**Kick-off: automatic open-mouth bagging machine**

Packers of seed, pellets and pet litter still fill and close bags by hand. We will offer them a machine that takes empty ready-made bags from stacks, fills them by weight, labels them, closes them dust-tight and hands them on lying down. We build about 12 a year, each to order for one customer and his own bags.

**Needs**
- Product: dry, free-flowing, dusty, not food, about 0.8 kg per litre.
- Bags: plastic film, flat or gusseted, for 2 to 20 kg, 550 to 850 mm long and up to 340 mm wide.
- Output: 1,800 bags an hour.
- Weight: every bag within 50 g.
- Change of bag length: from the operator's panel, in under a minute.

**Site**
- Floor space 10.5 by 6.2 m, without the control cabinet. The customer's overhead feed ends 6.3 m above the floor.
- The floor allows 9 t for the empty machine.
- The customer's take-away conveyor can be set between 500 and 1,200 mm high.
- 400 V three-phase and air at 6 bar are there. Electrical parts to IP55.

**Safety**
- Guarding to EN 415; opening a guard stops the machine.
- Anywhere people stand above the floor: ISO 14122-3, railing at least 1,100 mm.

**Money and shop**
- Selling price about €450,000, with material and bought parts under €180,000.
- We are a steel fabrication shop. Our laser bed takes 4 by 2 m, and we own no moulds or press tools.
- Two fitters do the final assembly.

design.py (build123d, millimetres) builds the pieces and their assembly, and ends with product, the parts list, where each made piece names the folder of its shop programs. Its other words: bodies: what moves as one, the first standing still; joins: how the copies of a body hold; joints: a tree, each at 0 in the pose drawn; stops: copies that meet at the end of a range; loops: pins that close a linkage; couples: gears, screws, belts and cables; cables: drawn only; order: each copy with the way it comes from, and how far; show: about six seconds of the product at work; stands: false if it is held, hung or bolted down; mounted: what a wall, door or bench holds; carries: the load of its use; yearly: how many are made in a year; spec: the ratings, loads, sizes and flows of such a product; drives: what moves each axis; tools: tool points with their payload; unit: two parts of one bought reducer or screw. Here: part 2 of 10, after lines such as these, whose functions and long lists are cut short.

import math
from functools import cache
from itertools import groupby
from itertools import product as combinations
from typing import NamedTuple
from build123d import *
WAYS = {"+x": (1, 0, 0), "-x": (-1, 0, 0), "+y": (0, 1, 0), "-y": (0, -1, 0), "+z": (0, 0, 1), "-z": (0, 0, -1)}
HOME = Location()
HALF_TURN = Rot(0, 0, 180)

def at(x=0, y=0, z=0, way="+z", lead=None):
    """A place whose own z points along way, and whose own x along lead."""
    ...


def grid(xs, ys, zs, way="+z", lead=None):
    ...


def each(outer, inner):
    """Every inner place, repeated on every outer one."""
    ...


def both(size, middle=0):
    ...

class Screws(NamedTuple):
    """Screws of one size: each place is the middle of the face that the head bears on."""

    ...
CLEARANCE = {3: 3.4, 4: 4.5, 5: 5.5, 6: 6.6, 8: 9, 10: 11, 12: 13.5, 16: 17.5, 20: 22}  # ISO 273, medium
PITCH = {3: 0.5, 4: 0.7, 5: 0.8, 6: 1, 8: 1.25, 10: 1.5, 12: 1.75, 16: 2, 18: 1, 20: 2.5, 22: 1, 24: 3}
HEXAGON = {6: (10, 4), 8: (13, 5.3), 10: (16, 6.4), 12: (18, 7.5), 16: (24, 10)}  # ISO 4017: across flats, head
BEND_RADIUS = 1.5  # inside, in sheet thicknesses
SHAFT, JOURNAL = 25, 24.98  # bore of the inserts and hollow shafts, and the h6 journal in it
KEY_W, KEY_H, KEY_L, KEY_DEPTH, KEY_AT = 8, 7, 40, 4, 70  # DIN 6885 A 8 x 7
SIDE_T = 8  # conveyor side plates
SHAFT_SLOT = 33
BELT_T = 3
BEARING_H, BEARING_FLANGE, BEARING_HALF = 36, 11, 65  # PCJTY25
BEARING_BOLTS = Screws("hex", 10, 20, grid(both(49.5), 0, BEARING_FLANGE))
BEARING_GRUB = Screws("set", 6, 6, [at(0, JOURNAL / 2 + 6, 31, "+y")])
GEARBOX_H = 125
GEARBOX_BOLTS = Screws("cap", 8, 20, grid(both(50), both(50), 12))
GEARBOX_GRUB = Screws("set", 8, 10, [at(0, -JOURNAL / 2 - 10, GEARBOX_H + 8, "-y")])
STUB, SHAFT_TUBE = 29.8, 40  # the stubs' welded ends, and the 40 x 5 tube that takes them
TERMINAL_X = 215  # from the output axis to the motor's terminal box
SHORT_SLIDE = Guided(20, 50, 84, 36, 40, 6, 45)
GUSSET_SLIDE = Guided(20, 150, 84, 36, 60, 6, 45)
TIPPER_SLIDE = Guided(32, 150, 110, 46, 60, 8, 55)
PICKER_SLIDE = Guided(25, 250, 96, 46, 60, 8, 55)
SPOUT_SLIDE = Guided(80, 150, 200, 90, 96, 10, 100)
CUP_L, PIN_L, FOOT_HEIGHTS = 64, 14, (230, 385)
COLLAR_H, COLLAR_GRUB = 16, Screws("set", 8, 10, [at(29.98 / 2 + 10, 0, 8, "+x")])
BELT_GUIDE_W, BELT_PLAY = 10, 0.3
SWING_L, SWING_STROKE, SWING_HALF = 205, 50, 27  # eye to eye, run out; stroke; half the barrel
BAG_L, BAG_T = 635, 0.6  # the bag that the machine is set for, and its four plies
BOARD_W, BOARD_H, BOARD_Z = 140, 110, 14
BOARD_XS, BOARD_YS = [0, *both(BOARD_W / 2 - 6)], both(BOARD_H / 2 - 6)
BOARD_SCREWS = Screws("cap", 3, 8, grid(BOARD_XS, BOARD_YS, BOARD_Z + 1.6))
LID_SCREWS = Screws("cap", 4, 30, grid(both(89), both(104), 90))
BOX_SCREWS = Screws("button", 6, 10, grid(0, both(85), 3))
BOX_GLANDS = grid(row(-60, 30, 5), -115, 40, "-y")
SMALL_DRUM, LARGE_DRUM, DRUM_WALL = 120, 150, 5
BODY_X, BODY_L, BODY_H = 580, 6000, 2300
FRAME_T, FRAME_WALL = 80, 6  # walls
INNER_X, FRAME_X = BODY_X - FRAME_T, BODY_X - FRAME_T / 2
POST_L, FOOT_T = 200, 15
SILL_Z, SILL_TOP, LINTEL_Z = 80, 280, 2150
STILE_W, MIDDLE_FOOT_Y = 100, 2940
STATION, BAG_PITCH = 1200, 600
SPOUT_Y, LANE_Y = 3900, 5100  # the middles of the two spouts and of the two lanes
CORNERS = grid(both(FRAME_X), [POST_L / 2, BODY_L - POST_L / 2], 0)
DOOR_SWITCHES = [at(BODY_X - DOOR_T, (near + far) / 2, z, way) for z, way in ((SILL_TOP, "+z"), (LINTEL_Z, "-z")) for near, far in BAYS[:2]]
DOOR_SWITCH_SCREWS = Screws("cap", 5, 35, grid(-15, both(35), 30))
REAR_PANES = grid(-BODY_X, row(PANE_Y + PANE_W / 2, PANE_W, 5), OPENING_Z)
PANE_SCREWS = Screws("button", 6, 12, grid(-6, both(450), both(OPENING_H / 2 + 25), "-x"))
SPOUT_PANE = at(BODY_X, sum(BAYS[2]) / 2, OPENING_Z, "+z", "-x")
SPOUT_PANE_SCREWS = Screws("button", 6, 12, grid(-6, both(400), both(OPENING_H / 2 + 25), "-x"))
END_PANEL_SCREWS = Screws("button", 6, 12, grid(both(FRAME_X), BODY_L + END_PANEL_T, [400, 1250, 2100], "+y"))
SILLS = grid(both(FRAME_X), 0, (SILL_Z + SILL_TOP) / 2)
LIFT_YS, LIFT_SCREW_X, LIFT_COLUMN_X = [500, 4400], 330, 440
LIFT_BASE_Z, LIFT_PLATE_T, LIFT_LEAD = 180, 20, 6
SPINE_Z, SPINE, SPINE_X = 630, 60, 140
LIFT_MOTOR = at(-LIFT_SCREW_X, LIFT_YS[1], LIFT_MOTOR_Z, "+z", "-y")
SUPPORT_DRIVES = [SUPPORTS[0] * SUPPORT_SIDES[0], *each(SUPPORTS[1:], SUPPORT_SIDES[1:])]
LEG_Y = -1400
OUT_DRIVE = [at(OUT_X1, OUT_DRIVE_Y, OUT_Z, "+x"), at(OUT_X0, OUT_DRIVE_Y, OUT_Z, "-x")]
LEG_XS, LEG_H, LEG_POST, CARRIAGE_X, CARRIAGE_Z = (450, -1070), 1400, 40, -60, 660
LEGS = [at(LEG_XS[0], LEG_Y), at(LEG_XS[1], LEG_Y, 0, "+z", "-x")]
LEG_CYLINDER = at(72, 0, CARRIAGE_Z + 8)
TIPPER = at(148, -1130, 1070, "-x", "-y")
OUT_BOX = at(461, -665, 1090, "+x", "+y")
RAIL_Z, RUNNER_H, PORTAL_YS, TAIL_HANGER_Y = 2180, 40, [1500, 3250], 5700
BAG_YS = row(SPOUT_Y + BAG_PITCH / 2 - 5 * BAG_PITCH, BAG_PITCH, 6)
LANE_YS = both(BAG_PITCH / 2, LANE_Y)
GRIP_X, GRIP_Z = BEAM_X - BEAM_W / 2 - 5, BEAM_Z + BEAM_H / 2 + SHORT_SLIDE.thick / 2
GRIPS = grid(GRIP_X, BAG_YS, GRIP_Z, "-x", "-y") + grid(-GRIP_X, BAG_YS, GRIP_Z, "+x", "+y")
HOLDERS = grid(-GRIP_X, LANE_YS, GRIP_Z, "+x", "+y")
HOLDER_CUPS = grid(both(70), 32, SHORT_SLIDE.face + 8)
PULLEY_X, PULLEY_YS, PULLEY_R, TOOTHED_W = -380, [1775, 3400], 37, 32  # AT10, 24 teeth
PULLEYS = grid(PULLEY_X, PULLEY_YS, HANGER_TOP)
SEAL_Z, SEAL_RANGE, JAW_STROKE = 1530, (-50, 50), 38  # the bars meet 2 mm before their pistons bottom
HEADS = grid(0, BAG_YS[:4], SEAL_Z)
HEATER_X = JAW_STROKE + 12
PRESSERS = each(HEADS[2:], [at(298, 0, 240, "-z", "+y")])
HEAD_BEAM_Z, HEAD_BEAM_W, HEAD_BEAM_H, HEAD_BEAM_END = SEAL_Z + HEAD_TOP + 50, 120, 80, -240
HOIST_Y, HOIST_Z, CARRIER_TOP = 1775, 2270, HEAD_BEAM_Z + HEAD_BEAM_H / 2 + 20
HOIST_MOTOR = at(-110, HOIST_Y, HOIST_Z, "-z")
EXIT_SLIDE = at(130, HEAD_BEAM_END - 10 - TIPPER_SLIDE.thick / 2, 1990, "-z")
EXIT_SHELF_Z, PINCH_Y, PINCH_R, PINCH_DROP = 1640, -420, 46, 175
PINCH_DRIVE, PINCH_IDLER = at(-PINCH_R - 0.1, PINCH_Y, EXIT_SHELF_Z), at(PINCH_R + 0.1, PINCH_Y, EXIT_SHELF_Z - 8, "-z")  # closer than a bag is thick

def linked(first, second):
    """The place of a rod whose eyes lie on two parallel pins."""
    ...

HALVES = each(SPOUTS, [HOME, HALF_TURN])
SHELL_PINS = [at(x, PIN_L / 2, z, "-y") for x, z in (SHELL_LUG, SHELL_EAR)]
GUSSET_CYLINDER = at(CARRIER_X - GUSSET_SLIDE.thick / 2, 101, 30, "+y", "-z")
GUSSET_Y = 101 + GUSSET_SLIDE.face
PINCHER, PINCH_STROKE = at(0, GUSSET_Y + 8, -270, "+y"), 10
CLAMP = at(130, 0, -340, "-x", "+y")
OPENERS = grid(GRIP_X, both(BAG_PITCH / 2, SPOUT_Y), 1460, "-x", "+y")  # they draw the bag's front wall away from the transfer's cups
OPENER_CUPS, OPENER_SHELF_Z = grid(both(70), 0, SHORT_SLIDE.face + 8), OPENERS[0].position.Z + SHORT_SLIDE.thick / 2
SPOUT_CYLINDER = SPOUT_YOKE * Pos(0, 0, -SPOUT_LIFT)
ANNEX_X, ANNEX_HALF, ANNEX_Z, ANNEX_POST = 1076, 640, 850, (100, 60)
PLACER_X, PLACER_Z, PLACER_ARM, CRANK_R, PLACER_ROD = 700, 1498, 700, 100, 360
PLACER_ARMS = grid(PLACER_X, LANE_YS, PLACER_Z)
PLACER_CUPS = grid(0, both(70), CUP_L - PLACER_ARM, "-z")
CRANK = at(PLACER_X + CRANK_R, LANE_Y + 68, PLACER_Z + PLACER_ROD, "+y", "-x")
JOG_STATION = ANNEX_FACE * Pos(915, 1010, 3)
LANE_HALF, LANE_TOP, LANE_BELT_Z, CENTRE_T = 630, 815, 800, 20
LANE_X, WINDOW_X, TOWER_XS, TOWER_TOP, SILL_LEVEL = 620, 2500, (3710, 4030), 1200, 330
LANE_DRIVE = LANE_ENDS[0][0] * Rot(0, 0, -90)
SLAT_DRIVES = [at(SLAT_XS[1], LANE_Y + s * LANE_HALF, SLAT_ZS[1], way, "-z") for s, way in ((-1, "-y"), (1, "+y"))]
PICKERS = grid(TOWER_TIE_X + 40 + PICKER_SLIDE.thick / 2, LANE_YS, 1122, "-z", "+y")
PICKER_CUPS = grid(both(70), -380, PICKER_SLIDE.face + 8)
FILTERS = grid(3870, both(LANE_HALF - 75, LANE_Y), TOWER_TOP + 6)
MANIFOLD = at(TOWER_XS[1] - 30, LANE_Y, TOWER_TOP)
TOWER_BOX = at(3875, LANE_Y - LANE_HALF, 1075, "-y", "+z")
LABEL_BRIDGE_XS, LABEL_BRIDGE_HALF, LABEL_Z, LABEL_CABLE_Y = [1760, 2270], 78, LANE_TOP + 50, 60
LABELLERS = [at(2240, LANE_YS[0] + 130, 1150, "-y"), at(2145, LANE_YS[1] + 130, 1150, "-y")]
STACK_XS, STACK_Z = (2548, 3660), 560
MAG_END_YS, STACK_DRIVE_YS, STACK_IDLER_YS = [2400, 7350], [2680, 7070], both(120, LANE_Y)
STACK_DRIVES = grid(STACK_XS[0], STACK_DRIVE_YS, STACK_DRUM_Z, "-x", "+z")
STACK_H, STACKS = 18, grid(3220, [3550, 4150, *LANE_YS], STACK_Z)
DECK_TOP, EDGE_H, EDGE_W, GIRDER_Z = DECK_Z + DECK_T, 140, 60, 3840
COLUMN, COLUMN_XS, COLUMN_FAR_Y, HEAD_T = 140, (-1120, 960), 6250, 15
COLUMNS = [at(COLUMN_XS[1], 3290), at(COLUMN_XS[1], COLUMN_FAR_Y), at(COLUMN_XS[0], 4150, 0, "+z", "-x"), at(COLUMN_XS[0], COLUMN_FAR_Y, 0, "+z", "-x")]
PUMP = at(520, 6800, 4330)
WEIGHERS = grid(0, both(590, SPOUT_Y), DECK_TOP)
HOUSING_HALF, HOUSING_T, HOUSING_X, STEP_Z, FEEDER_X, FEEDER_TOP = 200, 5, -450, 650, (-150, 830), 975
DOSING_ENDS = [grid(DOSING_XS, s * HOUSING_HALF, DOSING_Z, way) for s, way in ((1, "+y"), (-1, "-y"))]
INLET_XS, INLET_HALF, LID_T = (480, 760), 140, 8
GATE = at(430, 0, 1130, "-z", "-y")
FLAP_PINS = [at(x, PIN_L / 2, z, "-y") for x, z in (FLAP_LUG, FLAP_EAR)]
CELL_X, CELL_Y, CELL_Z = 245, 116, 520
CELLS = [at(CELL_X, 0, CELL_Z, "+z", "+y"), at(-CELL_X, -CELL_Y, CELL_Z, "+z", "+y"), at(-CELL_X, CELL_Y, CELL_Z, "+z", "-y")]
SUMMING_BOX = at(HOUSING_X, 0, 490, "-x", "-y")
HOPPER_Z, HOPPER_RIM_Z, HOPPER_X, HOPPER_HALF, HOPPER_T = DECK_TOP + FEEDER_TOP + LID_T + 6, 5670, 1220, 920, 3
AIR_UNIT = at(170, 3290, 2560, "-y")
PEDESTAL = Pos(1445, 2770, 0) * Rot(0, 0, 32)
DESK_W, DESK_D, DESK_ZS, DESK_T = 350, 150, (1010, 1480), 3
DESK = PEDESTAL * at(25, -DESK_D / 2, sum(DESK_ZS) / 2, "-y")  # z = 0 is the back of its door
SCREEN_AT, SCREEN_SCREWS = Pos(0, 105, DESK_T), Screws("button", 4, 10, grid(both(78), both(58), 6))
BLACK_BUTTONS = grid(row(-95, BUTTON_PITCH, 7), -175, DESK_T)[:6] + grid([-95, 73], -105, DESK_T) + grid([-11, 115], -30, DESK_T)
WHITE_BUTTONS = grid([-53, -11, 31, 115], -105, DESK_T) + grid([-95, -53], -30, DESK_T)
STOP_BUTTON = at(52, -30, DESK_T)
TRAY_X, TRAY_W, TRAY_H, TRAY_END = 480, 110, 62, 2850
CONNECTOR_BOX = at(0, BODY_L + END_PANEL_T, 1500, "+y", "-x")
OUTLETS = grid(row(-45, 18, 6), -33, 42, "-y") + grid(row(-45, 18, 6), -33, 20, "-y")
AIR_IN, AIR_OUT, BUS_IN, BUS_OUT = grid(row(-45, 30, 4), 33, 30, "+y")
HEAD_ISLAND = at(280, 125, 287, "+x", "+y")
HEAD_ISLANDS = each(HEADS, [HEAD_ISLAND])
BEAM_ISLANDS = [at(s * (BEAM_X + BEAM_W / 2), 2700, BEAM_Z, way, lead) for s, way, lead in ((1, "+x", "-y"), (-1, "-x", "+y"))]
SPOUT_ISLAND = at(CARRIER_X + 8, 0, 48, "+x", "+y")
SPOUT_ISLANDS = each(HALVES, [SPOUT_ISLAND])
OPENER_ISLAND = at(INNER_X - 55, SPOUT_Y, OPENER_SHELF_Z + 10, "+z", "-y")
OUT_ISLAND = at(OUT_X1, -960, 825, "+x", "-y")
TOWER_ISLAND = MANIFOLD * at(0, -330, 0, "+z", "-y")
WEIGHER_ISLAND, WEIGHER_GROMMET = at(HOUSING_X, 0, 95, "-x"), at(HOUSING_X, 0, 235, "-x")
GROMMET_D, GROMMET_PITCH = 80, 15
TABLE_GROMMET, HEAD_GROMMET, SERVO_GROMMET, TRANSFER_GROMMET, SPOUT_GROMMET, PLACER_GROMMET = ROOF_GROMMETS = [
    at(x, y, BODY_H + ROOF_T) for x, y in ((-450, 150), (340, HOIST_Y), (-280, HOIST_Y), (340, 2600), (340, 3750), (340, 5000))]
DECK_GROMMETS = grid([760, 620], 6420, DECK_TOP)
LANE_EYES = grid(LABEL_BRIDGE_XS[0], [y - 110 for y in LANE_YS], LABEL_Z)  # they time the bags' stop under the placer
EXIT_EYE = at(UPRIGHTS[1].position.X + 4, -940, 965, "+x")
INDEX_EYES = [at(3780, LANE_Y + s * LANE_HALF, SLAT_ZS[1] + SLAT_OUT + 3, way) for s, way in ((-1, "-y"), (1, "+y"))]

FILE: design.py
LEVEL_PROBES = each(WEIGHERS, [at(INLET_XS[0] - HOPPER_T, 0, 1400, "-x")])
SENSOR_L = 45
EARTH_STUDS = Screws("button", 6, 10, [  # on bare spots: body, platform, feeder and pedestal, then a pair each for the table and the heads
    at(40, LIFT_YS[1] + 70, LIFT_BASE_Z), COLUMNS[1] * at(-110, 0, 20), at(1300, LANE_Y + LANE_HALF, 130, "+y"), PEDESTAL * at(-105, 95, 12),
    at(40, LIFT_YS[0] + 70, LIFT_BASE_Z), at(40, LIFT_YS[0] + 40, SPINE_Z - LIFT_PLATE_T, "-z"), at(70, HOIST_Y - 150, HOIST_Z, "-z"), at(70, HOIST_Y - 110, CARRIER_TOP)])

POWER, SERVO_LEAD, HEATER_LEAD = (10, "black rubber"), (12, "#e87a20 plastic"), (8, "black rubber")
BUS, SENSOR_LEAD, LOOM = (7, "#8c8f92 plastic"), (5, "#8c8f92 plastic"), (16, "#3a2e34 plastic")
AIR, TUBE, RED_AIR, YELLOW_AIR = (10, "#1f74d0 plastic"), (6, "#1f74d0 plastic"), (10, "#d0281e plastic"), (16, "#e0b020 plastic")
EARTH = (6, "#8fbf2a plastic")
SUCTION, VACUUM_HOSE, BUTTON_LEAD = (12, "black rubber"), (32, "#dcd6dc plastic"), (2, "#20308c plastic")


class Route(NamedTuple):
    """The corners of a cable, each with the body that holds it; from one body to the next it hangs free."""

    corners: tuple

    def to(self, x=None, y=None, z=None):
        body, last = self.corners[-1]
        return self.over(body, *(old if new is None else new for old, new in zip(last, (x, y, z))))

    def over(self, body, x, y, z):
        return Route((*self.corners, (body, Vector(x, y, z))))

    def into(self, socket, order="", lead=50):
        """Along the axes named in order to the front of a socket, and in."""
        front, route = (socket * Pos(0, 0, lead)).position, self
        for axis in order:
            route = route.to(**{axis: getattr(front, axis.upper())})
        return route.to(*front).to(*socket.position)

    def on(self, place):
        return Route(tuple((body, (place * Pos(spot)).position) for body, spot in self.corners))

    def boxed(self, box, gland, x, edge, order=""):
        """Through a junction box's gland to the terminals at x on the lower (-1) or upper (1) edge of its board."""
        route, mouth = self.into(box * BOX_GLANDS[gland], order, 60), edge * (BOARD_H / 2 + 2)
        inside = [(BOX_GLANDS[gland].position.X, -100, 40)] + ([(x, -70, 66), (x, 90, 66), (x, 90, 20)] if edge > 0 else [(x, -78, 20)])
        for spot in [*inside, (x, mouth, 20)]:
            route = route.to(*(box * Pos(spot)).position)
        return route


def leaving(socket, body="frame", lead=50):
    return Route(((body, socket.position), (body, (socket * Pos(0, 0, lead)).position)))


def motor_gland(place):
    return place * at(TERMINAL_X + 68, 0, 168, "+x")


def rear_port(place, slide):
    return place * at(0, 0, -slide.long, "-z")


def over_roof(n):
    """From the top of the connector box onto the roof, as the nth cable from the left."""
    return leaving(at(14 * n - 130, BODY_L + 60, CONNECTOR_BOX.position.Z + 380)).to(z=BODY_H + 14)


def trunk(n):
    """On to the nth place of the tray."""
    return over_roof(n).to(y=LANE_Y - 250).to(TRAY_X + 14 * (n // 4 - 3), LANE_Y - 700, BODY_H + 16 + 14 * (n % 4))


def in_grommet(grommet, k):
    return (grommet * Pos(GROMMET_PITCH * (k % 3 - 1), GROMMET_PITCH * (k // 3 - 1))).position


def diving(n, grommet, k, z):
    """Out of the tray, and down through the kth place of a grommet to the height z."""
    x, y, _ = in_grommet(grommet, k)
    return (over_roof if y > LANE_Y - 250 else trunk)(n).to(y=y + 250).to(y=y, z=BODY_H + 38).to(x).to(z=z)


def table_run(k):
    """Down the far post of the discharge face, and in a loop to the lifting table."""
    y, step = -20 - 14 * (k % 2), 14 * (k // 2)
    post = diving(k, TABLE_GROMMET, k, 2130 - step).to(y=y).to(step - BODY_X + 10, z=2020 - step).to(z=400)
    return post.over("belt lift", -280 - step, y, 500).to(z=SPINE_Z - 22 - step)


def table_lane(k):
    return table_run(k).to(200 + 14 * k).to(z=SPINE_Z + 35)


def head_run(k):
    """In a loop to the side of the head beam, and on through its clamps."""
    x, z = HEAD_BEAM_W / 2 + 22 + 12 * (k % 3), HEAD_BEAM_Z - 17 + 12 * (k // 3)
    return diving(8 + k, HEAD_GROMMET, k, 2130).over("seal height", 250, HOIST_Y - 60 + 15 * k, z).to(x)


def floor_run(k):
    """Under the bag lanes."""
    n, layer = k % 10, k // 10
    return leaving(at(100 + 18 * n, BODY_L + 170 - 18 * layer, CONNECTOR_BOX.position.Z - 380, "-z")).to(z=90 - 45 * layer).to(700 + 18 * n).to(y=LANE_Y + 440 + 18 * n)


def under(k):
    """Under the body."""
    return leaving(at(-240 + 18 * k, BODY_L + 170, CONNECTOR_BOX.position.Z - 380, "-z")).to(z=60)


def stem(cup):
    return cup * at(0, 0, -8, "-z")


def to_cups(route, cups, lead):
    """Into the stems of a pair of cups: the tube forks behind the first."""
    main = route.into(stem(cups[0]), "", lead)
    return [main, Route(main.corners[-2:-1]).into(stem(cups[1]), "", lead)]


def riser(k):
    """Up the rear column and through the deck."""
    x, y, _ = in_grommet(DECK_GROMMETS[0], k)
    side = at(300, BODY_L + 170, CONNECTOR_BOX.position.Z + 14 * k, "+x")
    return leaving(side).to(780).to(y=COLUMN_FAR_Y + 80).to(COLUMN_XS[1] - 62 + 13 * k).to(z=3200).to(x, y, 3700).to(z=DECK_TOP + 45)


def cable(kind, route, bend=4):
    """Rounds a route's corners to bend diameters."""
    (d, finish), through = kind, []
    for body, corners in groupby(route.corners, lambda corner: corner[0]):
        spots = [spot for _, spot in corners]
        spots = [a for a, b in zip(spots, [*spots[1:], None]) if b is None or (a - b).length > 0.01]
        legs = [b - a for a, b in zip(spots, spots[1:])]
        marks = [(spots[0], legs[0])]
        for n, (before, after) in enumerate(zip(legs, legs[1:]), 1):
            room = min(before.length * (0.5 if n > 1 else 0.9), after.length * (0.5 if n < len(legs) - 1 else 0.9))
            if (cut := min(bend * d * math.tan(math.radians(before.get_angle(after)) / 2), room - 0.5)) > 0.5:
                marks += [(spots[n] - before.normalized() * cut, before), (spots[n] + after.normalized() * cut, after)]
        through += [[body, [round(v, 1) for v in spot], [round(v, 3) for v in way.normalized()]] for spot, way in [*marks, (spots[-1], legs[-1])]]
    return {"d": d, "finish": finish, "through": through}


def chained(body, islands):
    """Air and bus, handed on from each valve island to the next."""
    return [cable(kind, leaving(a * out, body, lead).into(b * on, "", lead)) for a, b in zip(islands, islands[1:])
            for kind, out, on, lead in ((AIR, AIR_OUT, AIR_IN, 95), (BUS, BUS_OUT, BUS_IN, 60))]


def body_cables():
    exit_motor = head_run(0).to(y=0).to(230, -120).to(y=-270).over("exit lift", 330, PINCH_Y, 1900)
    placer_cups = []
    for n, (y, arm) in enumerate(zip(LANE_YS, PLACER_ARMS)):
        route = diving(23 + n, PLACER_GROMMET, 2 + n, 1700).to(y=y - 30).to(PLACER_X - 190).over("placer", PLACER_X - 60, y - 30, PLACER_Z - 80).to(PLACER_X - 15, z=PLACER_Z - 400)
        placer_cups += [route.into(stem(arm * PLACER_CUPS[0]), "", 40), Route(route.corners[-1:]).to(PLACER_X - 50, z=PLACER_Z - 470).to(y=y + 70).into(stem(arm * PLACER_CUPS[1]), "", 40)]
    switches = [under(1 + n).to(455).to(y=4700).to(INNER_X - 8, z=215 + 7 * n).to(y=place.position.Y + 130).to(z=SILL_TOP + 15).into(place * at(-15, 48, 15, "+y"), "x") for n, place in enumerate(DOOR_SWITCHES[:2])]
    desk = [under(3 + n).to(430 + 12 * n, z=8).to(y=3110 + 10 * n).into(PEDESTAL * at(5 - 10 * n, 20, 80, "+y"), "", 200).to(*(PEDESTAL * Pos(0, 0, 130)).position).to(z=DESK_ZS[0] + 100).into(DESK * socket, "", 35)
            for n, socket in enumerate((SCREEN_AT * at(0, 0, -45, "-z"), STOP_BUTTON * at(0, 0, -45, "-z")))]
    return [
        cable(POWER, exit_motor.into(motor_gland(PINCH_DRIVE), "z", 94)) | {"finish": SERVO_LEAD[1]},
        cable(POWER, diving(16, HEAD_GROMMET, 8, 2150).into(motor_gland(HOIST_MOTOR), "zy", 90)),
        *[cable(SERVO_LEAD, diving(17 + n, SERVO_GROMMET, 3 + 2 * n, 2070).to(PULLEY_X, 1930 + 30 * n).into(PULLEYS[0] * at(0, 78, z, "+y"), "z", 77)) for n, z in enumerate((-260, -300))],
        cable(POWER, diving(21, PLACER_GROMMET, 0, 2050).into(motor_gland(CRANK), "yz", 120)),
        cable(BUS, diving(22, PLACER_GROMMET, 1, 2050).to(y=LANE_Y - ANNEX_HALF + 30).into(JOG_STATION * at(way="-z"), "xz", 33)),
        *[cable(TUBE, route) for route in placer_cups],
        cable(POWER, under(0).to(-440).to(y=LIFT_YS[1] - 345).into(motor_gland(LIFT_MOTOR), "zx", 62)),
        *[cable(SENSOR_LEAD, route) for route in switches],
        *[cable(BUS, route) for route in desk],
        cable((16, RED_AIR[1]), over_roof(-2).to(y=LANE_Y - 330).to(400, LANE_Y - 700).to(y=3150).to(160).to(375, 3190, 2600).into(AIR_UNIT * at(130, 58, 45, "+x"), "", 70)),
        cable(YELLOW_AIR, leaving(AIR_UNIT * at(-30, 58, 85), lead=70).to(z=BODY_H + 14).to(380).to(y=LANE_Y - 710).to(-186, LANE_Y - 350).into(at(-186, BODY_L + 60, CONNECTOR_BOX.position.Z + 380), "y")),
    ]


def earth_cables():
    body, platform, feeder, pedestal, base, table, roof, heads = (stud * Pos(0, 0, 3.3) for stud in EARTH_STUDS.places)
    strap = lambda fixed, moving, name, lead: leaving(fixed, lead=lead).over(name, *(moving * Pos(0, 0, lead)).position).to(*moving.position)
    return [cable(EARTH, route) for route in (
        under(5).to(40).to(y=LIFT_YS[1] + 140).into(body, "z", 30),
        under(6).to(z=40).to(770).to(y=COLUMN_FAR_Y).into(platform, "z", 45),
        floor_run(12).to(y=LANE_Y + LANE_HALF + 160).into(feeder, "xz"),
        under(7).to(418, z=8).to(y=3098).to(1090).to(1150, 2950, 60).into(pedestal, "", 45),
        strap(base, table, "belt lift", 25),
        strap(roof, heads, "seal height", 40))]


def desk_cables():
    """Two leads from the panel's inputs to each push button."""
    leads = []
    for (n, button), side in combinations(enumerate(BLACK_BUTTONS + WHITE_BUTTONS), both(2)):
        terminal, depth = SCREEN_AT * at(8 * n - 60 + side, -35, -45, "-z"), 16 + 4 * (n % 4)
        leads.append(leaving(terminal, lead=depth).to(y=10 + side).into(button * at(2 * side, 0, -45, "-z"), "xy", depth).on(DESK))
    return [cable(BUTTON_LEAD, route) for route in leads]


def table_cables():
    support = [table_run(0).to(y=200).into(motor_gland(SUPPORT_DRIVES[0]), "xz", 87)]
    support += [table_lane(n).into(motor_gland(SUPPORT_DRIVES[n]), "yx", 70) for n in (1, 2, 3)]
    outlet = lambda n: leaving(OUT_ISLAND * OUTLETS[n], "belt lift", 30)
    leg_ports = each(LEGS, [LEG_CYLINDER * Pos(0, 0, 770)])
    return [
        *[cable(POWER, route) for route in support],
        cable(POWER, table_lane(4).into(motor_gland(OUT_DRIVE[0]), "xy", 70)),
        cable(BUS, table_lane(5).to(y=-600).boxed(OUT_BOX, 4, 32, 1, "yx")),
        cable(AIR, table_lane(6).into(OUT_ISLAND * AIR_IN, "yx", 127)),
        cable(RED_AIR, table_lane(7).to(y=LEG_Y + 170).to(LEG_XS[0] + 150).to(y=LEG_Y + 30).to(z=1490).into(leg_ports[0])),
        cable(TUBE, outlet(5).to(330).to(z=SPINE_Z - 30).to(LEG_XS[1] - 130).to(y=LEG_Y).to(z=1490).into(leg_ports[1])),
        cable(TUBE, outlet(4).to(400, -1060, 900).into(rear_port(TIPPER, TIPPER_SLIDE)), 10),
        cable(BUS, leaving(OUT_ISLAND * BUS_IN, "belt lift", 110).to(y=-700).boxed(OUT_BOX, 1, -15, -1, "xy")),
        cable(SENSOR_LEAD, leaving(EXIT_EYE * Pos(0, 0, SENSOR_L), "belt lift", 30).to(z=880).boxed(OUT_BOX, 0, -49, -1, "yx")),
    ]


def head_cables():
    outlet = lambda n: leaving(HEAD_ISLAND * OUTLETS[n], "seal height", 20).to(350)
    jaw_ports = grid([250, -250], both(150), 39)
    tubes = [outlet(n).to(z=115 + 7 * n).into(port, "yx") for n, port in enumerate(jaw_ports)]
    presser = outlet(4).to(z=385).into(rear_port(HEADS[2].inverse() * PRESSERS[0], SHORT_SLIDE), "y", 55)
    heaters = []
    for n, head in enumerate(HEADS):
        fork = head_run(3 + n).to(y=head.position.Y + 245).to(z=SEAL_Z + 300)
        for side, (route, jaw) in zip((1, -1), ((fork, 2 * n + 1), (Route(fork.corners[-1:]).to(-HEATER_X - 20), 2 * n + 2))):
            y = head.position.Y + 190
            heaters.append(route.to(z=SEAL_Z + 130).over(f"jaw {jaw}", side * HEATER_X, y + 45, SEAL_Z).to(y=y))
    return [
        *[cable(kind, head_run(k).to(y=BAG_YS[0] + 100 + 40 * k).into(HEAD_ISLANDS[0] * socket, "x", 110)) for k, kind, socket in ((1, AIR, AIR_IN), (2, BUS, BUS_IN))],
        *chained("seal height", HEAD_ISLANDS),
        *[cable(TUBE, route.on(head), 7) for head in HEADS for route in tubes],
        *[cable(TUBE, presser.on(head), 7) for head in HEADS[2:]],
        cable(TUBE, outlet(5).on(HEADS[0]).to(z=HEAD_BEAM_Z).to(y=-200).to(300, -330, 2010).into(EXIT_SLIDE * at(55, 0, 30 - TIPPER_SLIDE.long, "+x"), "", 80), 12),
        *[cable(HEATER_LEAD, route) for route in heaters],
    ]


def transfer_cables():
    y, tubes = PORTAL_YS[1] + 40, []
    loop = lambda k: diving(19 + k, TRANSFER_GROMMET, 3 + 2 * k, 2205).to(y=2800).over("transfer", 150 - 15 * k, y + 100, 2190).to(y=y + 14 * k).to(z=2095)
    feeds = ((AIR, AIR_IN, AIR_OUT), (BUS, BUS_IN, BUS_OUT))
    for side, island, grips in zip((1, -1), BEAM_ISLANDS, (GRIPS[5::-1], GRIPS[6:] + HOLDERS)):
        for n, grip in enumerate(grips):
            tubes.append(leaving(island * OUTLETS[n], "transfer", 40).to(side * (275 + 7 * n)).into(rear_port(grip, SHORT_SLIDE), "y"))
    for n, holder in enumerate(HOLDERS):
        cups = each([holder], HOLDER_CUPS)
        _, cup_y, cup_z = cups[0].position
        route = leaving(BEAM_ISLANDS[1] * OUTLETS[8 + n], "transfer", 40).to(-332 - 7 * n).to(y=cup_y).to(z=cup_z).to(-290)
        tubes += to_cups(route.over(f"holder {n + 1}", -200, cup_y, cup_z), cups, 45)
    return [
        *[cable(kind, loop(k).to(385).to(z=1380).to(y=3000).to(z=1200).into(BEAM_ISLANDS[0] * socket, "y", 77)) for k, (kind, socket, _) in enumerate(feeds)],
        *[cable(kind, leaving(BEAM_ISLANDS[0] * out, "transfer", 60).to(y=2950 + 14 * k).to(365).to(z=1380).to(y=y + 14 * k).to(z=2070).to(-385).to(z=1380).to(y=3000).to(z=1200).into(BEAM_ISLANDS[1] * socket, "y", 77))
          for k, (kind, socket, out) in enumerate(feeds)],
        *[cable(TUBE, route) for route in tubes],
    ]


def spout_cables():
    outlet = lambda n: leaving(SPOUT_ISLAND * OUTLETS[n], "spout lift", 22)
    inward = lambda n, y: outlet(n).to(y=y, z=-28).to(225)
    near, far, crossing = SPOUT_ISLANDS[::2], SPOUT_ISLANDS[:0:-2], SPOUT_Y + 440
    feeds, tubes = ((AIR, AIR_IN, AIR_OUT), (BUS, BUS_IN, BUS_OUT)), []
    for n, half in enumerate(HALVES, 1):
        barrel = linked(*SHELL_PINS) * at(60, 0, PIN_L / 2 - SWING_HALF, "-z")
        x, y, z = barrel.position
        tubes += [route.on(half) for route in (
            outlet(0).to(z=-200).into(rear_port(CLAMP, SHORT_SLIDE), "", 105),
            inward(1, -60).to(215).to(y=-150).into(rear_port(GUSSET_CYLINDER, GUSSET_SLIDE), "z", 41),
            inward(4, 60).to(205).over(f"shell barrel {n}", x, y + 30, z).into(barrel, "", 10),
            outlet(5).to(z=-110).to(y=90).over(f"gusset slide {n}", 200, GUSSET_Y + 45, -215).into(PINCHER * at(30, -5, 11, "+x"), "", 60))]
    for n, opener in enumerate(OPENERS):
        ports, cups = [leaving(OPENER_ISLAND * OUTLETS[port], lead=25) for port in ((5, 4, 3), (0, 1, 2))[n]], each([opener], OPENER_CUPS)
        lowered = [port.to(x).to(z=opener.position.Z) for port, x in zip(ports, (300, 330, 345))]
        tubes.append(lowered[0].into(rear_port(opener, SHORT_SLIDE), "y", 75))
        tubes += [route.to(y=cup.position.Y).to(270).over(f"opener {n + 1}", 170, cup.position.Y, cup.position.Z).into(stem(cup), "", 30) for route, cup in zip(lowered[1:], cups)]
    return [
        *[cable(kind, diving(28 + k, SPOUT_GROMMET, 2 + 6 * k, 2235).to(460).to(z=1800).to(INNER_X + 35).into(OPENER_ISLAND * socket, "yz", 57)) for k, (kind, socket, _) in enumerate(feeds)],
        *[cable(kind, diving(25 + k, SPOUT_GROMMET, 3 + 2 * k, 2200).over("spout lift", 360, near[0].position.Y + 90, 2080).into(near[0] * socket, "", 110)) for k, (kind, socket, _) in enumerate(feeds)],
        *chained("spout lift", near),
        *[cable(kind, leaving(near[1] * out, "spout lift", 110).to(y=crossing + 14 * k).into(far[0] * socket, "x", 110)) for k, (kind, socket, out) in enumerate(feeds)],
        *chained("spout lift", far),
        cable(AIR, trunk(27).to(y=SPOUT_Y + 250).to(y=SPOUT_Y, z=2495).into(rear_port(SPOUT_CYLINDER, SPOUT_SLIDE), "x", 52)),
        *[cable(TUBE, route) for route in tubes],
    ]


def feeder_cables():
    corner, lanes = TOWER_XS[1] + 35, []
    for n, side in enumerate((-1, 1)):
        valve, picker, y = FILTERS[n], PICKERS[n], LANE_Y + side * (LANE_HALF + 85)
        stack = floor_run(3 + n).to(WINDOW_X + 20 + 14 * n).to(y=y).to(z=SILL_LEVEL - 30).to(y=STACK_DRIVE_YS[n] - side * 90).to(STACK_XS[0] - 168).to(z=850)
        suction = leaving(valve * at(-112, 0, 110, "-x")).to(3660, picker.position.Y - 40, 1150).over(f"picker {n + 1}", 3540, picker.position.Y - 70, 1180)
        to_box = lambda route: route.to(corner - 5).to(y=LANE_Y - LANE_HALF - 40)
        lanes += [
            cable(POWER, floor_run(1 + n).into(motor_gland(SLAT_DRIVES[n]), "xy")),
            cable(POWER, stack.into(motor_gland(STACK_DRIVES[n]), "y", 70)),
            cable(POWER, floor_run(8 + n).to(LABEL_BRIDGE_XS[1] + 6 * side).to(y=LANE_Y + LABEL_CABLE_Y).into(LABELLERS[n] * at(-200, 100, 0, "-z"), "zx" if side < 0 else "zyx")),
            cable(VACUUM_HOSE, leaving(MANIFOLD * at(0, side * 110, 70, "-y" if side < 0 else "+y"), lead=110).to(z=1560).into(valve * at(70, 0, 215), "", 139)),
            *[cable(SUCTION, route) for route in to_cups(suction, each([picker], PICKER_CUPS), 76)],
            cable(SENSOR_LEAD, floor_run(10 + n).to(LABEL_BRIDGE_XS[1] - 18).to(y=LANE_Y + LABEL_CABLE_Y + 6 * side).to(z=LABEL_Z + 25).to(LABEL_BRIDGE_XS[0] + 50).into(LANE_EYES[n] * Pos(0, 0, SENSOR_L), "yz", 30)),
            cable(TUBE, leaving(TOWER_ISLAND * OUTLETS[n], lead=30).to(z=1480).into(rear_port(picker, PICKER_SLIDE), "y", 48)),
            cable(SENSOR_LEAD, to_box(leaving(INDEX_EYES[n] * Pos(0, 0, SENSOR_L), lead=30).to(z=900 + 10 * n)).boxed(TOWER_BOX, n, -49 + 17 * n, -1, "z")),
            cable(SENSOR_LEAD, to_box(leaving(valve * at(110, 0, 40, "+x"), lead=20)).boxed(TOWER_BOX, 3 + n, 32 + 17 * n, -1, "z")),
        ]
    hose = leaving(PUMP * at(-240, 0, 200, "-z")).to(z=DECK_TOP + 130).to(y=DECK_GROMMETS[1].position.Y).to(DECK_GROMMETS[1].position.X).to(z=3700).to(COLUMN_XS[1] - 20, COLUMN_FAR_Y + 110, 3100).to(z=40)
    return [
        cable(POWER, floor_run(0).into(motor_gland(LANE_DRIVE), "yx")),
        *lanes,
        cable(LOOM, floor_run(5).to(3720).to(y=LANE_Y - LANE_HALF - 80).to(corner + 10).to(z=900).to(y=LANE_Y - LANE_HALF - 40, z=1000).boxed(TOWER_BOX, 2, 32, 1, "z"), 12),
        *[cable(kind, floor_run(6 + k).to(3800 + 14 * k).to(y=LANE_Y + LANE_HALF + 12).to(z=TOWER_TOP - 60).to(corner - 8).to(y=LANE_Y + 300).to(z=TOWER_TOP + 30).into(TOWER_ISLAND * socket, "y", 40)) for k, (kind, socket) in enumerate(((AIR, AIR_IN), (BUS, BUS_IN)))],
        cable(VACUUM_HOSE, hose.to(3820).to(y=LANE_Y + LANE_HALF + 60).to(z=1460).to(3890, LANE_Y + 400).to(y=LANE_Y + 100, z=TOWER_TOP + 70).into(MANIFOLD * at(-33, 0, 70, "-x"), "y", 77)),
    ]


def weigher_cables():
    back, level = HOUSING_X + 35, WEIGHER_GROMMET.position.Z
    islands, found = each(WEIGHERS, [WEIGHER_ISLAND]), []
    behind = lambda k: riser(k).to(y=5100 + 14 * k).to(HOUSING_X - 150 - 14 * k)
    for n, weigher in enumerate(WEIGHERS):
        cells = [leaving(CELLS[0] * at(114, 0, 21, "+x")).to(back), *[leaving(at(-CELL_X - 14, y, CELL_Z + 21, "-x")).to(back) for y in both(16)]]
        inside = [(SENSOR_LEAD, route.to(z=level + 16).to(y=8 - 8 * k).to(HOUSING_X - 40).boxed(SUMMING_BOX, k, *seat)) for k, (route, seat) in enumerate(zip(cells, ((-32, 1), (-32, -1), (32, -1))))]
        for k, half in enumerate((HOME, HALF_TURN)):
            barrel = half * linked(*FLAP_PINS) * at(60, 0, PIN_L / 2 + SWING_HALF * (2 * k - 1), "+z" if k else "-z")
            x, y, z = barrel.position
            route = leaving(WEIGHER_ISLAND * OUTLETS[2 + k]).to(z=level - 14).to(back + 20).to(z=z + 10 * k).to(y=170).to(x).to(y=120)
            inside.append((TUBE, route.over(f"flap barrel {2 * n + k + 1}", x, y + 40, z).into(barrel, "", 20)))
        outside = leaving(WEIGHER_ISLAND * OUTLETS[5]).to(y=150).to(z=STEP_Z + 30).to(-300).to(z=830).to(-190).to(z=1125).to(350).to(z=1270)
        inside.append((TUBE, outside.into(rear_port(GATE, SHORT_SLIDE))))
        gland = motor_gland(weigher * DOSING_ENDS[0][0])
        found += [
            *[cable(kind, route.on(weigher)) for kind, route in inside],
            cable(POWER, riser(n).to(y=5900).to(560 + 14 * n).to(y=gland.position.Y).to(z=DECK_TOP + 330).to(gland.position.X + 60, z=DECK_TOP + 620).into(gland, "", 60)),
            cable(BUS, behind(2 + n).boxed(weigher * SUMMING_BOX, 4, 32, 1, "yz")),
            cable(SENSOR_LEAD, riser(6 + n).to(y=5900).to(INLET_XS[0] + 20).to(y=weigher.position.Y + 250).to(z=DECK_TOP + 1000).to(INLET_XS[0] - 100, z=DECK_TOP + 1300).into(LEVEL_PROBES[n] * Pos(0, 0, SENSOR_L), "z")),
        ]
    return [
        *found,
        *[cable(kind, behind(4 + k).into(islands[1] * socket, "y", 40)) for k, (kind, socket) in enumerate(((AIR, AIR_IN), (BUS, BUS_IN)))],
        *[cable(kind, leaving(islands[1] * out, lead=40).to(HOUSING_X - 100).into(islands[0] * socket, "y", 40)) for kind, out, socket in ((AIR, AIR_OUT, AIR_IN), (BUS, BUS_OUT, BUS_IN))],
        cable(POWER, riser(8).to(PUMP.position.X + 580).into(PUMP * at(580, -105, 150, "-y"), "yz")),
    ]

# ---------------------------------------------------------------- the cycle


def all_of(name, count, value):
    return {f"{name} {n + 1}": value for n in range(count)}


FLAP_DRAW, BAG_DRAW, CLAMP_TRAVEL = 48, 13, 42  # of the pistons: flaps at 60 degrees, shells at 6.5 in this bag, clamps on the shells
ON_BAG = BAG_T / 2 + 0.05
CUP_TRAVEL = GRIP_X - SHORT_SLIDE.face - 8 - CUP_L - ON_BAG
PICK_TRAVEL = PICKER_SLIDE.stroke - STACK_H - 0.1
BELT_STEP = math.degrees(STATION / (LARGE_DRUM / 2 + BELT_T / 2))


# ---------------------------------------------------------------- features
CUT = Mode.SUBTRACT


def block(x0, x1, y0, y1, z0, z1, mode=Mode.ADD):
    with Locations(((x0 + x1) / 2, (y0 + y1) / 2, (z0 + z1) / 2)):
        Box(abs(x1 - x0), abs(y1 - y0), abs(z1 - z0), mode=mode)


def boss(places, d, z0, z1, mode=Mode.ADD):
    """Round bosses from z0 to z1 along the z of each place."""
    with Locations(*[place * Pos(0, 0, (z0 + z1) / 2) for place in (places if isinstance(places, list) else [places])]):
        Cylinder(d / 2, abs(z1 - z0), mode=mode)


def bore(places, d, z0, z1):
    boss(places, d, z0, z1, CUT)


def tap(*sets):
    for screws in sets:
        bore(screws.places, screws.d, -screws.length - 5 * PITCH[screws.d], 0)


def clear(*sets):
    for screws in sets:
        bore(screws.places, CLEARANCE[screws.d], -screws.length, 0)


def across(axis, level):
    """The sketch plane across an axis: (y, z) for x, (x, z) for y, (x, y) for z."""
    return {"x": Plane.YZ.offset(level), "y": Plane.XZ.offset(-level), "z": Plane.XY.offset(level)}[axis]


def outline(plane, points, holes=()):
    """A sketch through corner points; a third number rounds that corner."""
    with BuildSketch(plane) as sketch:
        for corners, mode in [(points, Mode.ADD), *((hole, CUT) for hole in holes)]:
            turning = sum(a[0] * b[1] - a[1] * b[0] for a, b in zip(corners, [*corners[1:], corners[0]]))
            Polygon(*[p[:2] for p in (corners if turning > 0 else corners[::-1])], align=None, mode=mode)
            for radius in {p[2] for p in corners if len(p) > 2 and p[2]}:
                fillet([v for v in sketch.vertices() if any(len(p) > 2 and p[2] == radius and math.dist(p[:2], (v.X, v.Y)) < 1e-4 for p in corners)], radius)
    return sketch.sketch


def rect(a0, a1, b0, b1, r=0):
    return [(a0, b0, r), (a1, b0, r), (a1, b1, r), (a0, b1, r)]


def mirrored(half):
    """A symmetric outline from its right half."""
    return [*half, *[(-p[0], *p[1:]) for p in half[::-1] if p[0]]]


def plate(axis, lo, hi, points, *holes, mode=Mode.ADD):
    extrude(outline(across(axis, lo), points, holes), hi - lo, dir=WAYS["+" + axis], mode=mode)


def slots(places, length, width, z0, z1):
    """Slots along the x of each place."""
    for place in places:
        with BuildSketch(Plane(place).offset(z0)) as sketch:
            SlotOverall(length, width)
        extrude(sketch.sketch, z1 - z0, mode=CUT)


def box_tube(axis, lo, hi, a, b, wall):
    """Rectangular hollow section a x b about an axis through the origin."""
    plate(axis, lo, hi, rect(-a / 2, a / 2, -b / 2, b / 2, 1.5 * wall), rect(wall - a / 2, a / 2 - wall, wall - b / 2, b / 2 - wall, 0.5 * wall))


def pipe(d, wall, z0, z1):
    boss(HOME, d, z0, z1)
    bore(HOME, d - 2 * wall, z0, z1)


def folded(axis, lo, hi, path, t):
    """Sheet folded along a path, which is the face on the outside of the first bend."""
    points = [Vector(*p) for p in path]
    ways = [(b - a).normalized() for a, b in zip(points, points[1:])]
    hand = math.copysign(1, ways[0].cross(ways[1]).Z)
    normals = [Vector(-w.Y, w.X) * hand for w in ways]
    near, far = [], []
    for n, p in enumerate(points):
        before, after = normals[max(n - 1, 0)], normals[min(n, len(ways) - 1)]
        q = p + (before + after) * (t / (1 + before.dot(after)))
        turn = before.cross(after).Z * hand
        radii = (0, 0) if abs(turn) < 1e-9 else ((BEND_RADIUS + 1) * t, BEND_RADIUS * t)[:: 1 if turn > 0 else -1]
        near.append((p.X, p.Y, radii[0]))
        far.append((q.X, q.Y, radii[1]))
    plate(axis, lo, hi, near + far[::-1])


def turned(profile):
    """A body of revolution about z through (radius, z) points."""
    revolve(outline(Plane.XZ, profile), Axis.Z)


def keyseat(z):
    slots([at(0, JOURNAL / 2, z, "+y", "+z")], KEY_L, KEY_W, -KEY_DEPTH, 1)


def keyed_bore(z0, z1):
    bore(HOME, SHAFT, z0, z1)
    block(-KEY_W / 2, KEY_W / 2, 0, SHAFT / 2 + 3.3, z0, z1, CUT)


def shaft_slot(places, reach):
    """The slot through which a drum's journal drops into a side plate from above."""
    for place in places:
        upright = Location(Plane(place.position, x_dir=(0, 0, 1), z_dir=place.z_axis.direction))
        slots([upright * Pos(reach / 2, 0)], reach + SHAFT_SLOT, SHAFT_SLOT, -SIDE_T - 1, 1)


def band(wheels, lo, hi, t):
    """A closed belt or chain from z = lo to hi round wheels (x, y, radius) of one size, listed counter-clockwise."""
    with BuildSketch(Plane.XY.offset(lo)) as sketch:
        for grow, mode in ((t, Mode.ADD), (0, CUT)):
            xs, ys, r = [w[0] for w in wheels], [w[1] for w in wheels], wheels[0][2] + grow
            with Locations(((min(xs) + max(xs)) / 2, (min(ys) + max(ys)) / 2)):
                if len(wheels) == 2:
                    SlotCenterToCenter(max(xs) - min(xs), 2 * r, mode=mode)
                else:
                    RectangleRounded(max(xs) - min(xs) + 2 * r, max(ys) - min(ys) + 2 * r, r, mode=mode)
    extrude(sketch.sketch, hi - lo)


# ---------------------------------------------------------------- standard parts
def hexagon(flats, z0, z1, mode=Mode.ADD):
    with BuildSketch(Plane.XY.offset(z0)) as sketch:
        RegularPolygon(flats / 2, 6, major_radius=False)
    extrude(sketch.sketch, z1 - z0, mode=mode)


@cache
def make_screw(kind, d, length):
    with BuildPart() as screw:
        boss(HOME, d, -length, 0)
        if kind == "hex":
            hexagon(HEXAGON[d][0], 0, HEXAGON[d][1])
        elif kind == "cap":
            boss(HOME, {3: 5.5, 4: 7, 5: 8.5, 6: 10, 8: 13, 10: 16, 12: 18}[d], 0, d)
            hexagon(0.75 * d, 0.45 * d, d, CUT)
        elif kind == "button":
            turned([(0, 0), (0.875 * d, 0), (0.875 * d, 0.08 * d), (0.7 * d, 0.33 * d), (0.35 * d, 0.55 * d), (0, 0.55 * d)])
            hexagon(0.62 * d, 0.2 * d, d, CUT)
        else:
            hexagon(d / 2, -d / 2, 0, CUT)
    return screw.part


def fitted(screws, units=(HOME,)):
    return [place * make_screw(*screws[:3]) for place in each(units, screws.places)]


def gearmotor(frame_d, length):
    """Right-angle gearmotor on its flange at z = 0, the motor along +x."""
    axis = at(0, 0, 80, "+x")
    plate("z", 0, 12, rect(-62, 62, -62, 62, 12))
    boss(HOME, 116, 12, GEARBOX_H - 8)
    boss(HOME, 76, GEARBOX_H - 8, GEARBOX_H - 2)
    plate("z", 16, GEARBOX_H - 12, [(0, -40), (66, -40), (78, -58), (118, -58), (118, 58), (78, 58), (66, 40), (0, 40)])
    boss(axis, frame_d - 4, 112, 136)
    with BuildSketch(Plane(axis).offset(136)) as fins:
        Circle(frame_d / 2 - 10)
        with PolarLocations(frame_d / 2 - 7, 16):
            Rectangle(10, 4)
    extrude(fins.sketch, length - 226)
    boss(axis, frame_d, length - 90, length - 12)
    boss(axis, frame_d - 24, length - 12, length)
    plate("z", 100, 185, rect(TERMINAL_X - 50, TERMINAL_X + 50, -46, 46, 10))
    boss(at(TERMINAL_X + 50, 0, 168, "+x"), 24, 0, 18)
    bore(HOME, 45.1, 0, GEARBOX_H)
    clear(GEARBOX_BOLTS)


def hollow_shaft():
    boss(HOME, 45, 2, GEARBOX_H + 16)
    keyed_bore(0, GEARBOX_H + 16)
    bore(GEARBOX_GRUB.places, 8, -13, 2)


def guided_body(g):
    plate("z", -g.long, 0, rect(-g.wide / 2, g.wide / 2, -g.thick / 2, g.thick / 2, 3))
    bore(grid(both(0.35 * g.wide), 0, 0), 0.45 * g.thick + 0.1, -g.long, 0)
    bore(HOME, 0.3 * g.thick + 0.1, 10 - g.long, 0)
    clear(g.fixing)


def guided_yoke(g):
    plate("z", 2, g.face, rect(1 - g.wide / 2, g.wide / 2 - 1, 2 - g.thick / 2, g.thick / 2 - 2, 3))
    boss(grid(both(0.35 * g.wide), 0, 0), 0.45 * g.thick, 2 - g.long, 2)
    boss(HOME, 0.3 * g.thick, 14 - g.long, 2)
    bore(grid(both(g.wide / 5), 0, 0), g.screw, 2, g.face)


@cache
def make_bearing_housing():
    with BuildPart() as piece:
        plate("z", 0, BEARING_FLANGE, mirrored([(0, -36, 30), (BEARING_HALF, -13, 8), (BEARING_HALF, 13, 8), (0, 36, 30)]))
        boss(HOME, 64, BEARING_FLANGE, 26)
        bore(HOME, 34.1, 0, 26)
        clear(BEARING_BOLTS)
    return piece.part


@cache
def make_bearing_insert():
    with BuildPart() as piece:
        pipe(34, (34 - SHAFT) / 2, 2, BEARING_H)
        bore(BEARING_GRUB.places, 6, -8, 0)
    return piece.part


@cache
def make_key():
    with BuildPart() as piece:
        with BuildSketch(Plane(at(0, JOURNAL / 2 - KEY_DEPTH, KEY_AT, "+y", "+z"))):
            SlotOverall(KEY_L, KEY_W)
        extrude(amount=KEY_H)
    return piece.part


@cache
def make_idle_stub():
    """Welded into a drum's end disc; z = 0 is the side plate's outer face."""
    with BuildPart() as piece:
        turned([(0, -46), (14, -46), (STUB / 2, -45), (STUB / 2, -10), (JOURNAL / 2, -10), (JOURNAL / 2, 38), (JOURNAL / 2 - 1, 39), (0, 39)])
    return piece.part


@cache
def make_drive_stub():
    with BuildPart() as piece:
        turned([(0, -46), (14, -46), (STUB / 2, -45), (STUB / 2, -10), (JOURNAL / 2, -10), (JOURNAL / 2, GEARBOX_H + 17), (JOURNAL / 2 - 1, GEARBOX_H + 18), (0, GEARBOX_H + 18)])
        keyseat(KEY_AT)
    return piece.part


@cache
def make_small_drum_disc():
    with BuildPart() as piece:
        pipe(SMALL_DRUM - 2 * DRUM_WALL - 0.4, (SMALL_DRUM - 2 * DRUM_WALL - STUB - 0.6) / 2, -36, -24)
    return piece.part


@cache
def make_large_drum_disc():
    with BuildPart() as piece:
        pipe(LARGE_DRUM - 2 * DRUM_WALL - 0.4, (LARGE_DRUM - 2 * DRUM_WALL - STUB - 0.6) / 2, -36, -24)
    return piece.part

def suction_cup(length):
    """Bellows cup 40 on a hollow stem, with an M10 stud under z = 0; the tube plugs into the stud."""
    turned([(2, -8), (5, -8), (5, 0), (9, 0), (9, length - 26), (18, length - 20), (11, length - 14), (18, length - 9), (13, length - 6), (20, length), (6, length - 4), (2, length - 4)])


@cache
def make_cup():
    with BuildPart() as piece:
        suction_cup(CUP_L)
    return piece.part


def shoulder_screw(length, thread):
    """z = 0 is the face that the shoulder seats on."""
    boss(HOME, 10, -thread, 0)
    boss(HOME, 11.97, 0, length)
    boss(HOME, 18, length, length + 8)
    hexagon(6, length + 3, length + 8, CUT)


@cache
def make_pivot_screw():
    with BuildPart() as piece:
        shoulder_screw(PIN_L, 8)
    return piece.part


def eye(x):
    boss(Pos(x, 0), 24, 0.2, PIN_L - 0.2)
    bore(Pos(x, 0), 12.02, 0, PIN_L)


def link_rod(length):
    boss(at(0, 0, PIN_L / 2, "+x"), 12, 9, length - 9)
    for x in (24, length - 30):
        boss(at(x, 0, PIN_L / 2, "+x"), 13.4, 0, 6)
    eye(0)
    eye(length)


@cache
def make_swing_cylinder():
    with BuildPart() as piece:
        axis = at(0, 0, PIN_L / 2, "+x")
        block(8, 27, -9, 9, 0.2, PIN_L - 0.2)
        eye(0)
        plate("x", 26, 122, rect(*both(SWING_HALF), *both(SWING_HALF, PIN_L / 2), 7))
        bore(axis, 12.1, 34, 122)
    return piece.part


@cache
def make_swing_rod():
    with BuildPart() as piece:
        boss(at(0, 0, PIN_L / 2, "+x"), 12, 34 + SWING_STROKE, SWING_L - 9)
        eye(SWING_L)
    return piece.part


@cache
def make_stop_collar():
    with BuildPart() as piece:
        pipe(45, 7.5, 0, COLLAR_H)
        bore(COLLAR_GRUB.places, 8, -13, 0)
    return piece.part


@cache
def make_belt_guide():
    """Lies on a bed beside a belt's edge."""
    with BuildPart() as piece:
        plate("z", 0, 3, rect(-150, 150, -BELT_GUIDE_W / 2, BELT_GUIDE_W / 2, 3))
    return piece.part


def levelling_foot(high):
    plate("z", 0, 18, rect(-55, 55, -55, 55, 20))
    boss(HOME, 36, 18, 30)
    boss(HOME, 24, 30, high)
    bore(Pos(-34, -34), CLEARANCE[12], 0, 18)


@cache
def make_levelling_foot():
    with BuildPart() as piece:
        levelling_foot(FOOT_HEIGHTS[1])
    return piece.part


@cache
def make_short_foot():
    with BuildPart() as piece:
        levelling_foot(FOOT_HEIGHTS[0])
    return piece.part


@cache
def make_junction_box():
    with BuildPart() as piece:
        plate("z", 0, 70, rect(-100, 100, -115, 115, 10))
        plate("z", 3, 70, rect(-97, 97, -112, 112, 7), mode=CUT)
        boss(LID_SCREWS.places, 18, -87, -20)
        boss(BOARD_SCREWS.places, 8, -BOARD_Z + 1.4, -1.6)
        tap(BOARD_SCREWS, LID_SCREWS)
        clear(BOX_SCREWS)
        boss(BOX_GLANDS, 24, 0, 18)
        bore(BOX_GLANDS, 17, -4, 18)
    return piece.part


@cache
def make_junction_lid():
    with BuildPart() as piece:
        plate("z", 70, 90, rect(-100, 100, -115, 115, 10))
        plate("z", 70, 87, rect(-97, 97, -112, 112, 7), mode=CUT)
        boss(LID_SCREWS.places, 18, -20, -3)
        clear(LID_SCREWS)
    return piece.part


def bare_board():
    plate("z", 0, 1.6, rect(-BOARD_W / 2, BOARD_W / 2, -BOARD_H / 2, BOARD_H / 2))
    bore(grid(BOARD_XS, BOARD_YS, 0), 3.2, 0, 1.6)


@cache
def make_sensor_board():
    """Feeds six sensors with 24 V, shows each signal on a lamp, and gathers them in one cable."""
    with BuildPart() as piece:
        bare_board()
    return piece.part


@cache
def make_summing_board():
    """Joins three load cells in parallel for the weighing electronics."""
    with BuildPart() as piece:
        bare_board()
    return piece.part


@cache
def make_support_gearmotor():
    with BuildPart() as piece:
        gearmotor(150, 430)
    return piece.part


@cache
def make_support_output():
    with BuildPart() as piece:
        hollow_shaft()
    return piece.part


@cache
def make_belt_gearmotor():
    with BuildPart() as piece:
        gearmotor(138, 400)
    return piece.part


@cache
def make_belt_output():
    with BuildPart() as piece:
        hollow_shaft()
    return piece.part


@cache
def make_slat_gearmotor():
    with BuildPart() as piece:
        gearmotor(138, 390)
    return piece.part


@cache
def make_slat_output():
    with BuildPart() as piece:
        hollow_shaft()
    return piece.part


@cache
def make_dosing_gearmotor():
    with BuildPart() as piece:
        gearmotor(138, 370)
    return piece.part


@cache
def make_dosing_output():
    with BuildPart() as piece:
        hollow_shaft()
    return piece.part


@cache
def make_stack_gearmotor():
    with BuildPart() as piece:
        gearmotor(138, 300)
    return piece.part


@cache
def make_stack_output():
    with BuildPart() as piece:
        hollow_shaft()
    return piece.part


@cache
def make_exit_gearmotor():
    with BuildPart() as piece:
        gearmotor(120, 330)
    return piece.part


@cache
def make_exit_output():
    with BuildPart() as piece:
        hollow_shaft()
    return piece.part


@cache
def make_placer_gearmotor():
    with BuildPart() as piece:
        gearmotor(146, 440)
    return piece.part


@cache
def make_placer_output():
    with BuildPart() as piece:
        hollow_shaft()
    return piece.part


@cache
def make_lift_gearmotor():
    with BuildPart() as piece:
        gearmotor(138, 420)
    return piece.part


@cache
def make_lift_output():
    with BuildPart() as piece:
        hollow_shaft()
    return piece.part


@cache
def make_height_gearmotor():
    with BuildPart() as piece:
        gearmotor(120, 350)
    return piece.part


@cache
def make_height_output():
    with BuildPart() as piece:
        hollow_shaft()
    return piece.part


@cache
def make_short_cylinder():
    with BuildPart() as piece:
        guided_body(SHORT_SLIDE)
    return piece.part


@cache
def make_short_yoke():
    with BuildPart() as piece:
        guided_yoke(SHORT_SLIDE)
    return piece.part


@cache
def make_gusset_cylinder():
    with BuildPart() as piece:
        guided_body(GUSSET_SLIDE)
    return piece.part


@cache
def make_gusset_yoke():
    with BuildPart() as piece:
        guided_yoke(GUSSET_SLIDE)
    return piece.part


@cache
def make_tipper_cylinder():
    with BuildPart() as piece:
        guided_body(TIPPER_SLIDE)
    return piece.part


@cache
def make_tipper_yoke():
    with BuildPart() as piece:
        guided_yoke(TIPPER_SLIDE)
    return piece.part


@cache
def make_picker_cylinder():
    with BuildPart() as piece:
        guided_body(PICKER_SLIDE)
    return piece.part


@cache
def make_picker_yoke():
    with BuildPart() as piece:
        guided_yoke(PICKER_SLIDE)
    return piece.part


@cache
def make_spout_cylinder():
    with BuildPart() as piece:
        guided_body(SPOUT_SLIDE)
    return piece.part


@cache
def make_spout_yoke():
    with BuildPart() as piece:
        guided_yoke(SPOUT_SLIDE)
    return piece.part


# ---------------------------------------------------------------- guarded body
@cache
def make_body_foot():
    with BuildPart() as piece:
        plate("z", 0, FOOT_T, rect(-65, 65, -POST_L / 2 - 45, POST_L / 2 + 45, 8))
        bore(grid(0, both(POST_L / 2 + 22), 0), CLEARANCE[16], 0, FOOT_T)
    return piece.part


@cache
def make_corner_post():
    with BuildPart() as piece:
        box_tube("z", FOOT_T, BODY_H, FRAME_T, POST_L, FRAME_WALL)
    return piece.part


@cache
def make_end_post():
    with BuildPart() as piece:
        box_tube("z", FOOT_T, BODY_H, FRAME_T, POST_L, FRAME_WALL)
        tap(END_PANEL_SCREWS.seen_from(CORNERS[1]))
    return piece.part


@cache
def make_middle_leg():
    with BuildPart() as piece:
        box_tube("z", FOOT_T, SILL_Z, FRAME_T, STILE_W, FRAME_WALL)
    return piece.part


@cache
def make_front_sill():
    with BuildPart() as piece:
        box_tube("y", POST_L, BODY_L - POST_L, FRAME_T, SILL_TOP - SILL_Z, FRAME_WALL)
        tap(DOOR_SWITCH_SCREWS.on(DOOR_SWITCHES).seen_from(SILLS[1]), SPOUT_PANE_SCREWS.on([SPOUT_PANE]).seen_from(SILLS[1]))
    return piece.part


@cache
def make_rear_sill():
    with BuildPart() as piece:
        box_tube("y", POST_L, BODY_L - POST_L, FRAME_T, SILL_TOP - SILL_Z, FRAME_WALL)
        tap(PANE_SCREWS.on(REAR_PANES).seen_from(SILLS[0]))
    return piece.part
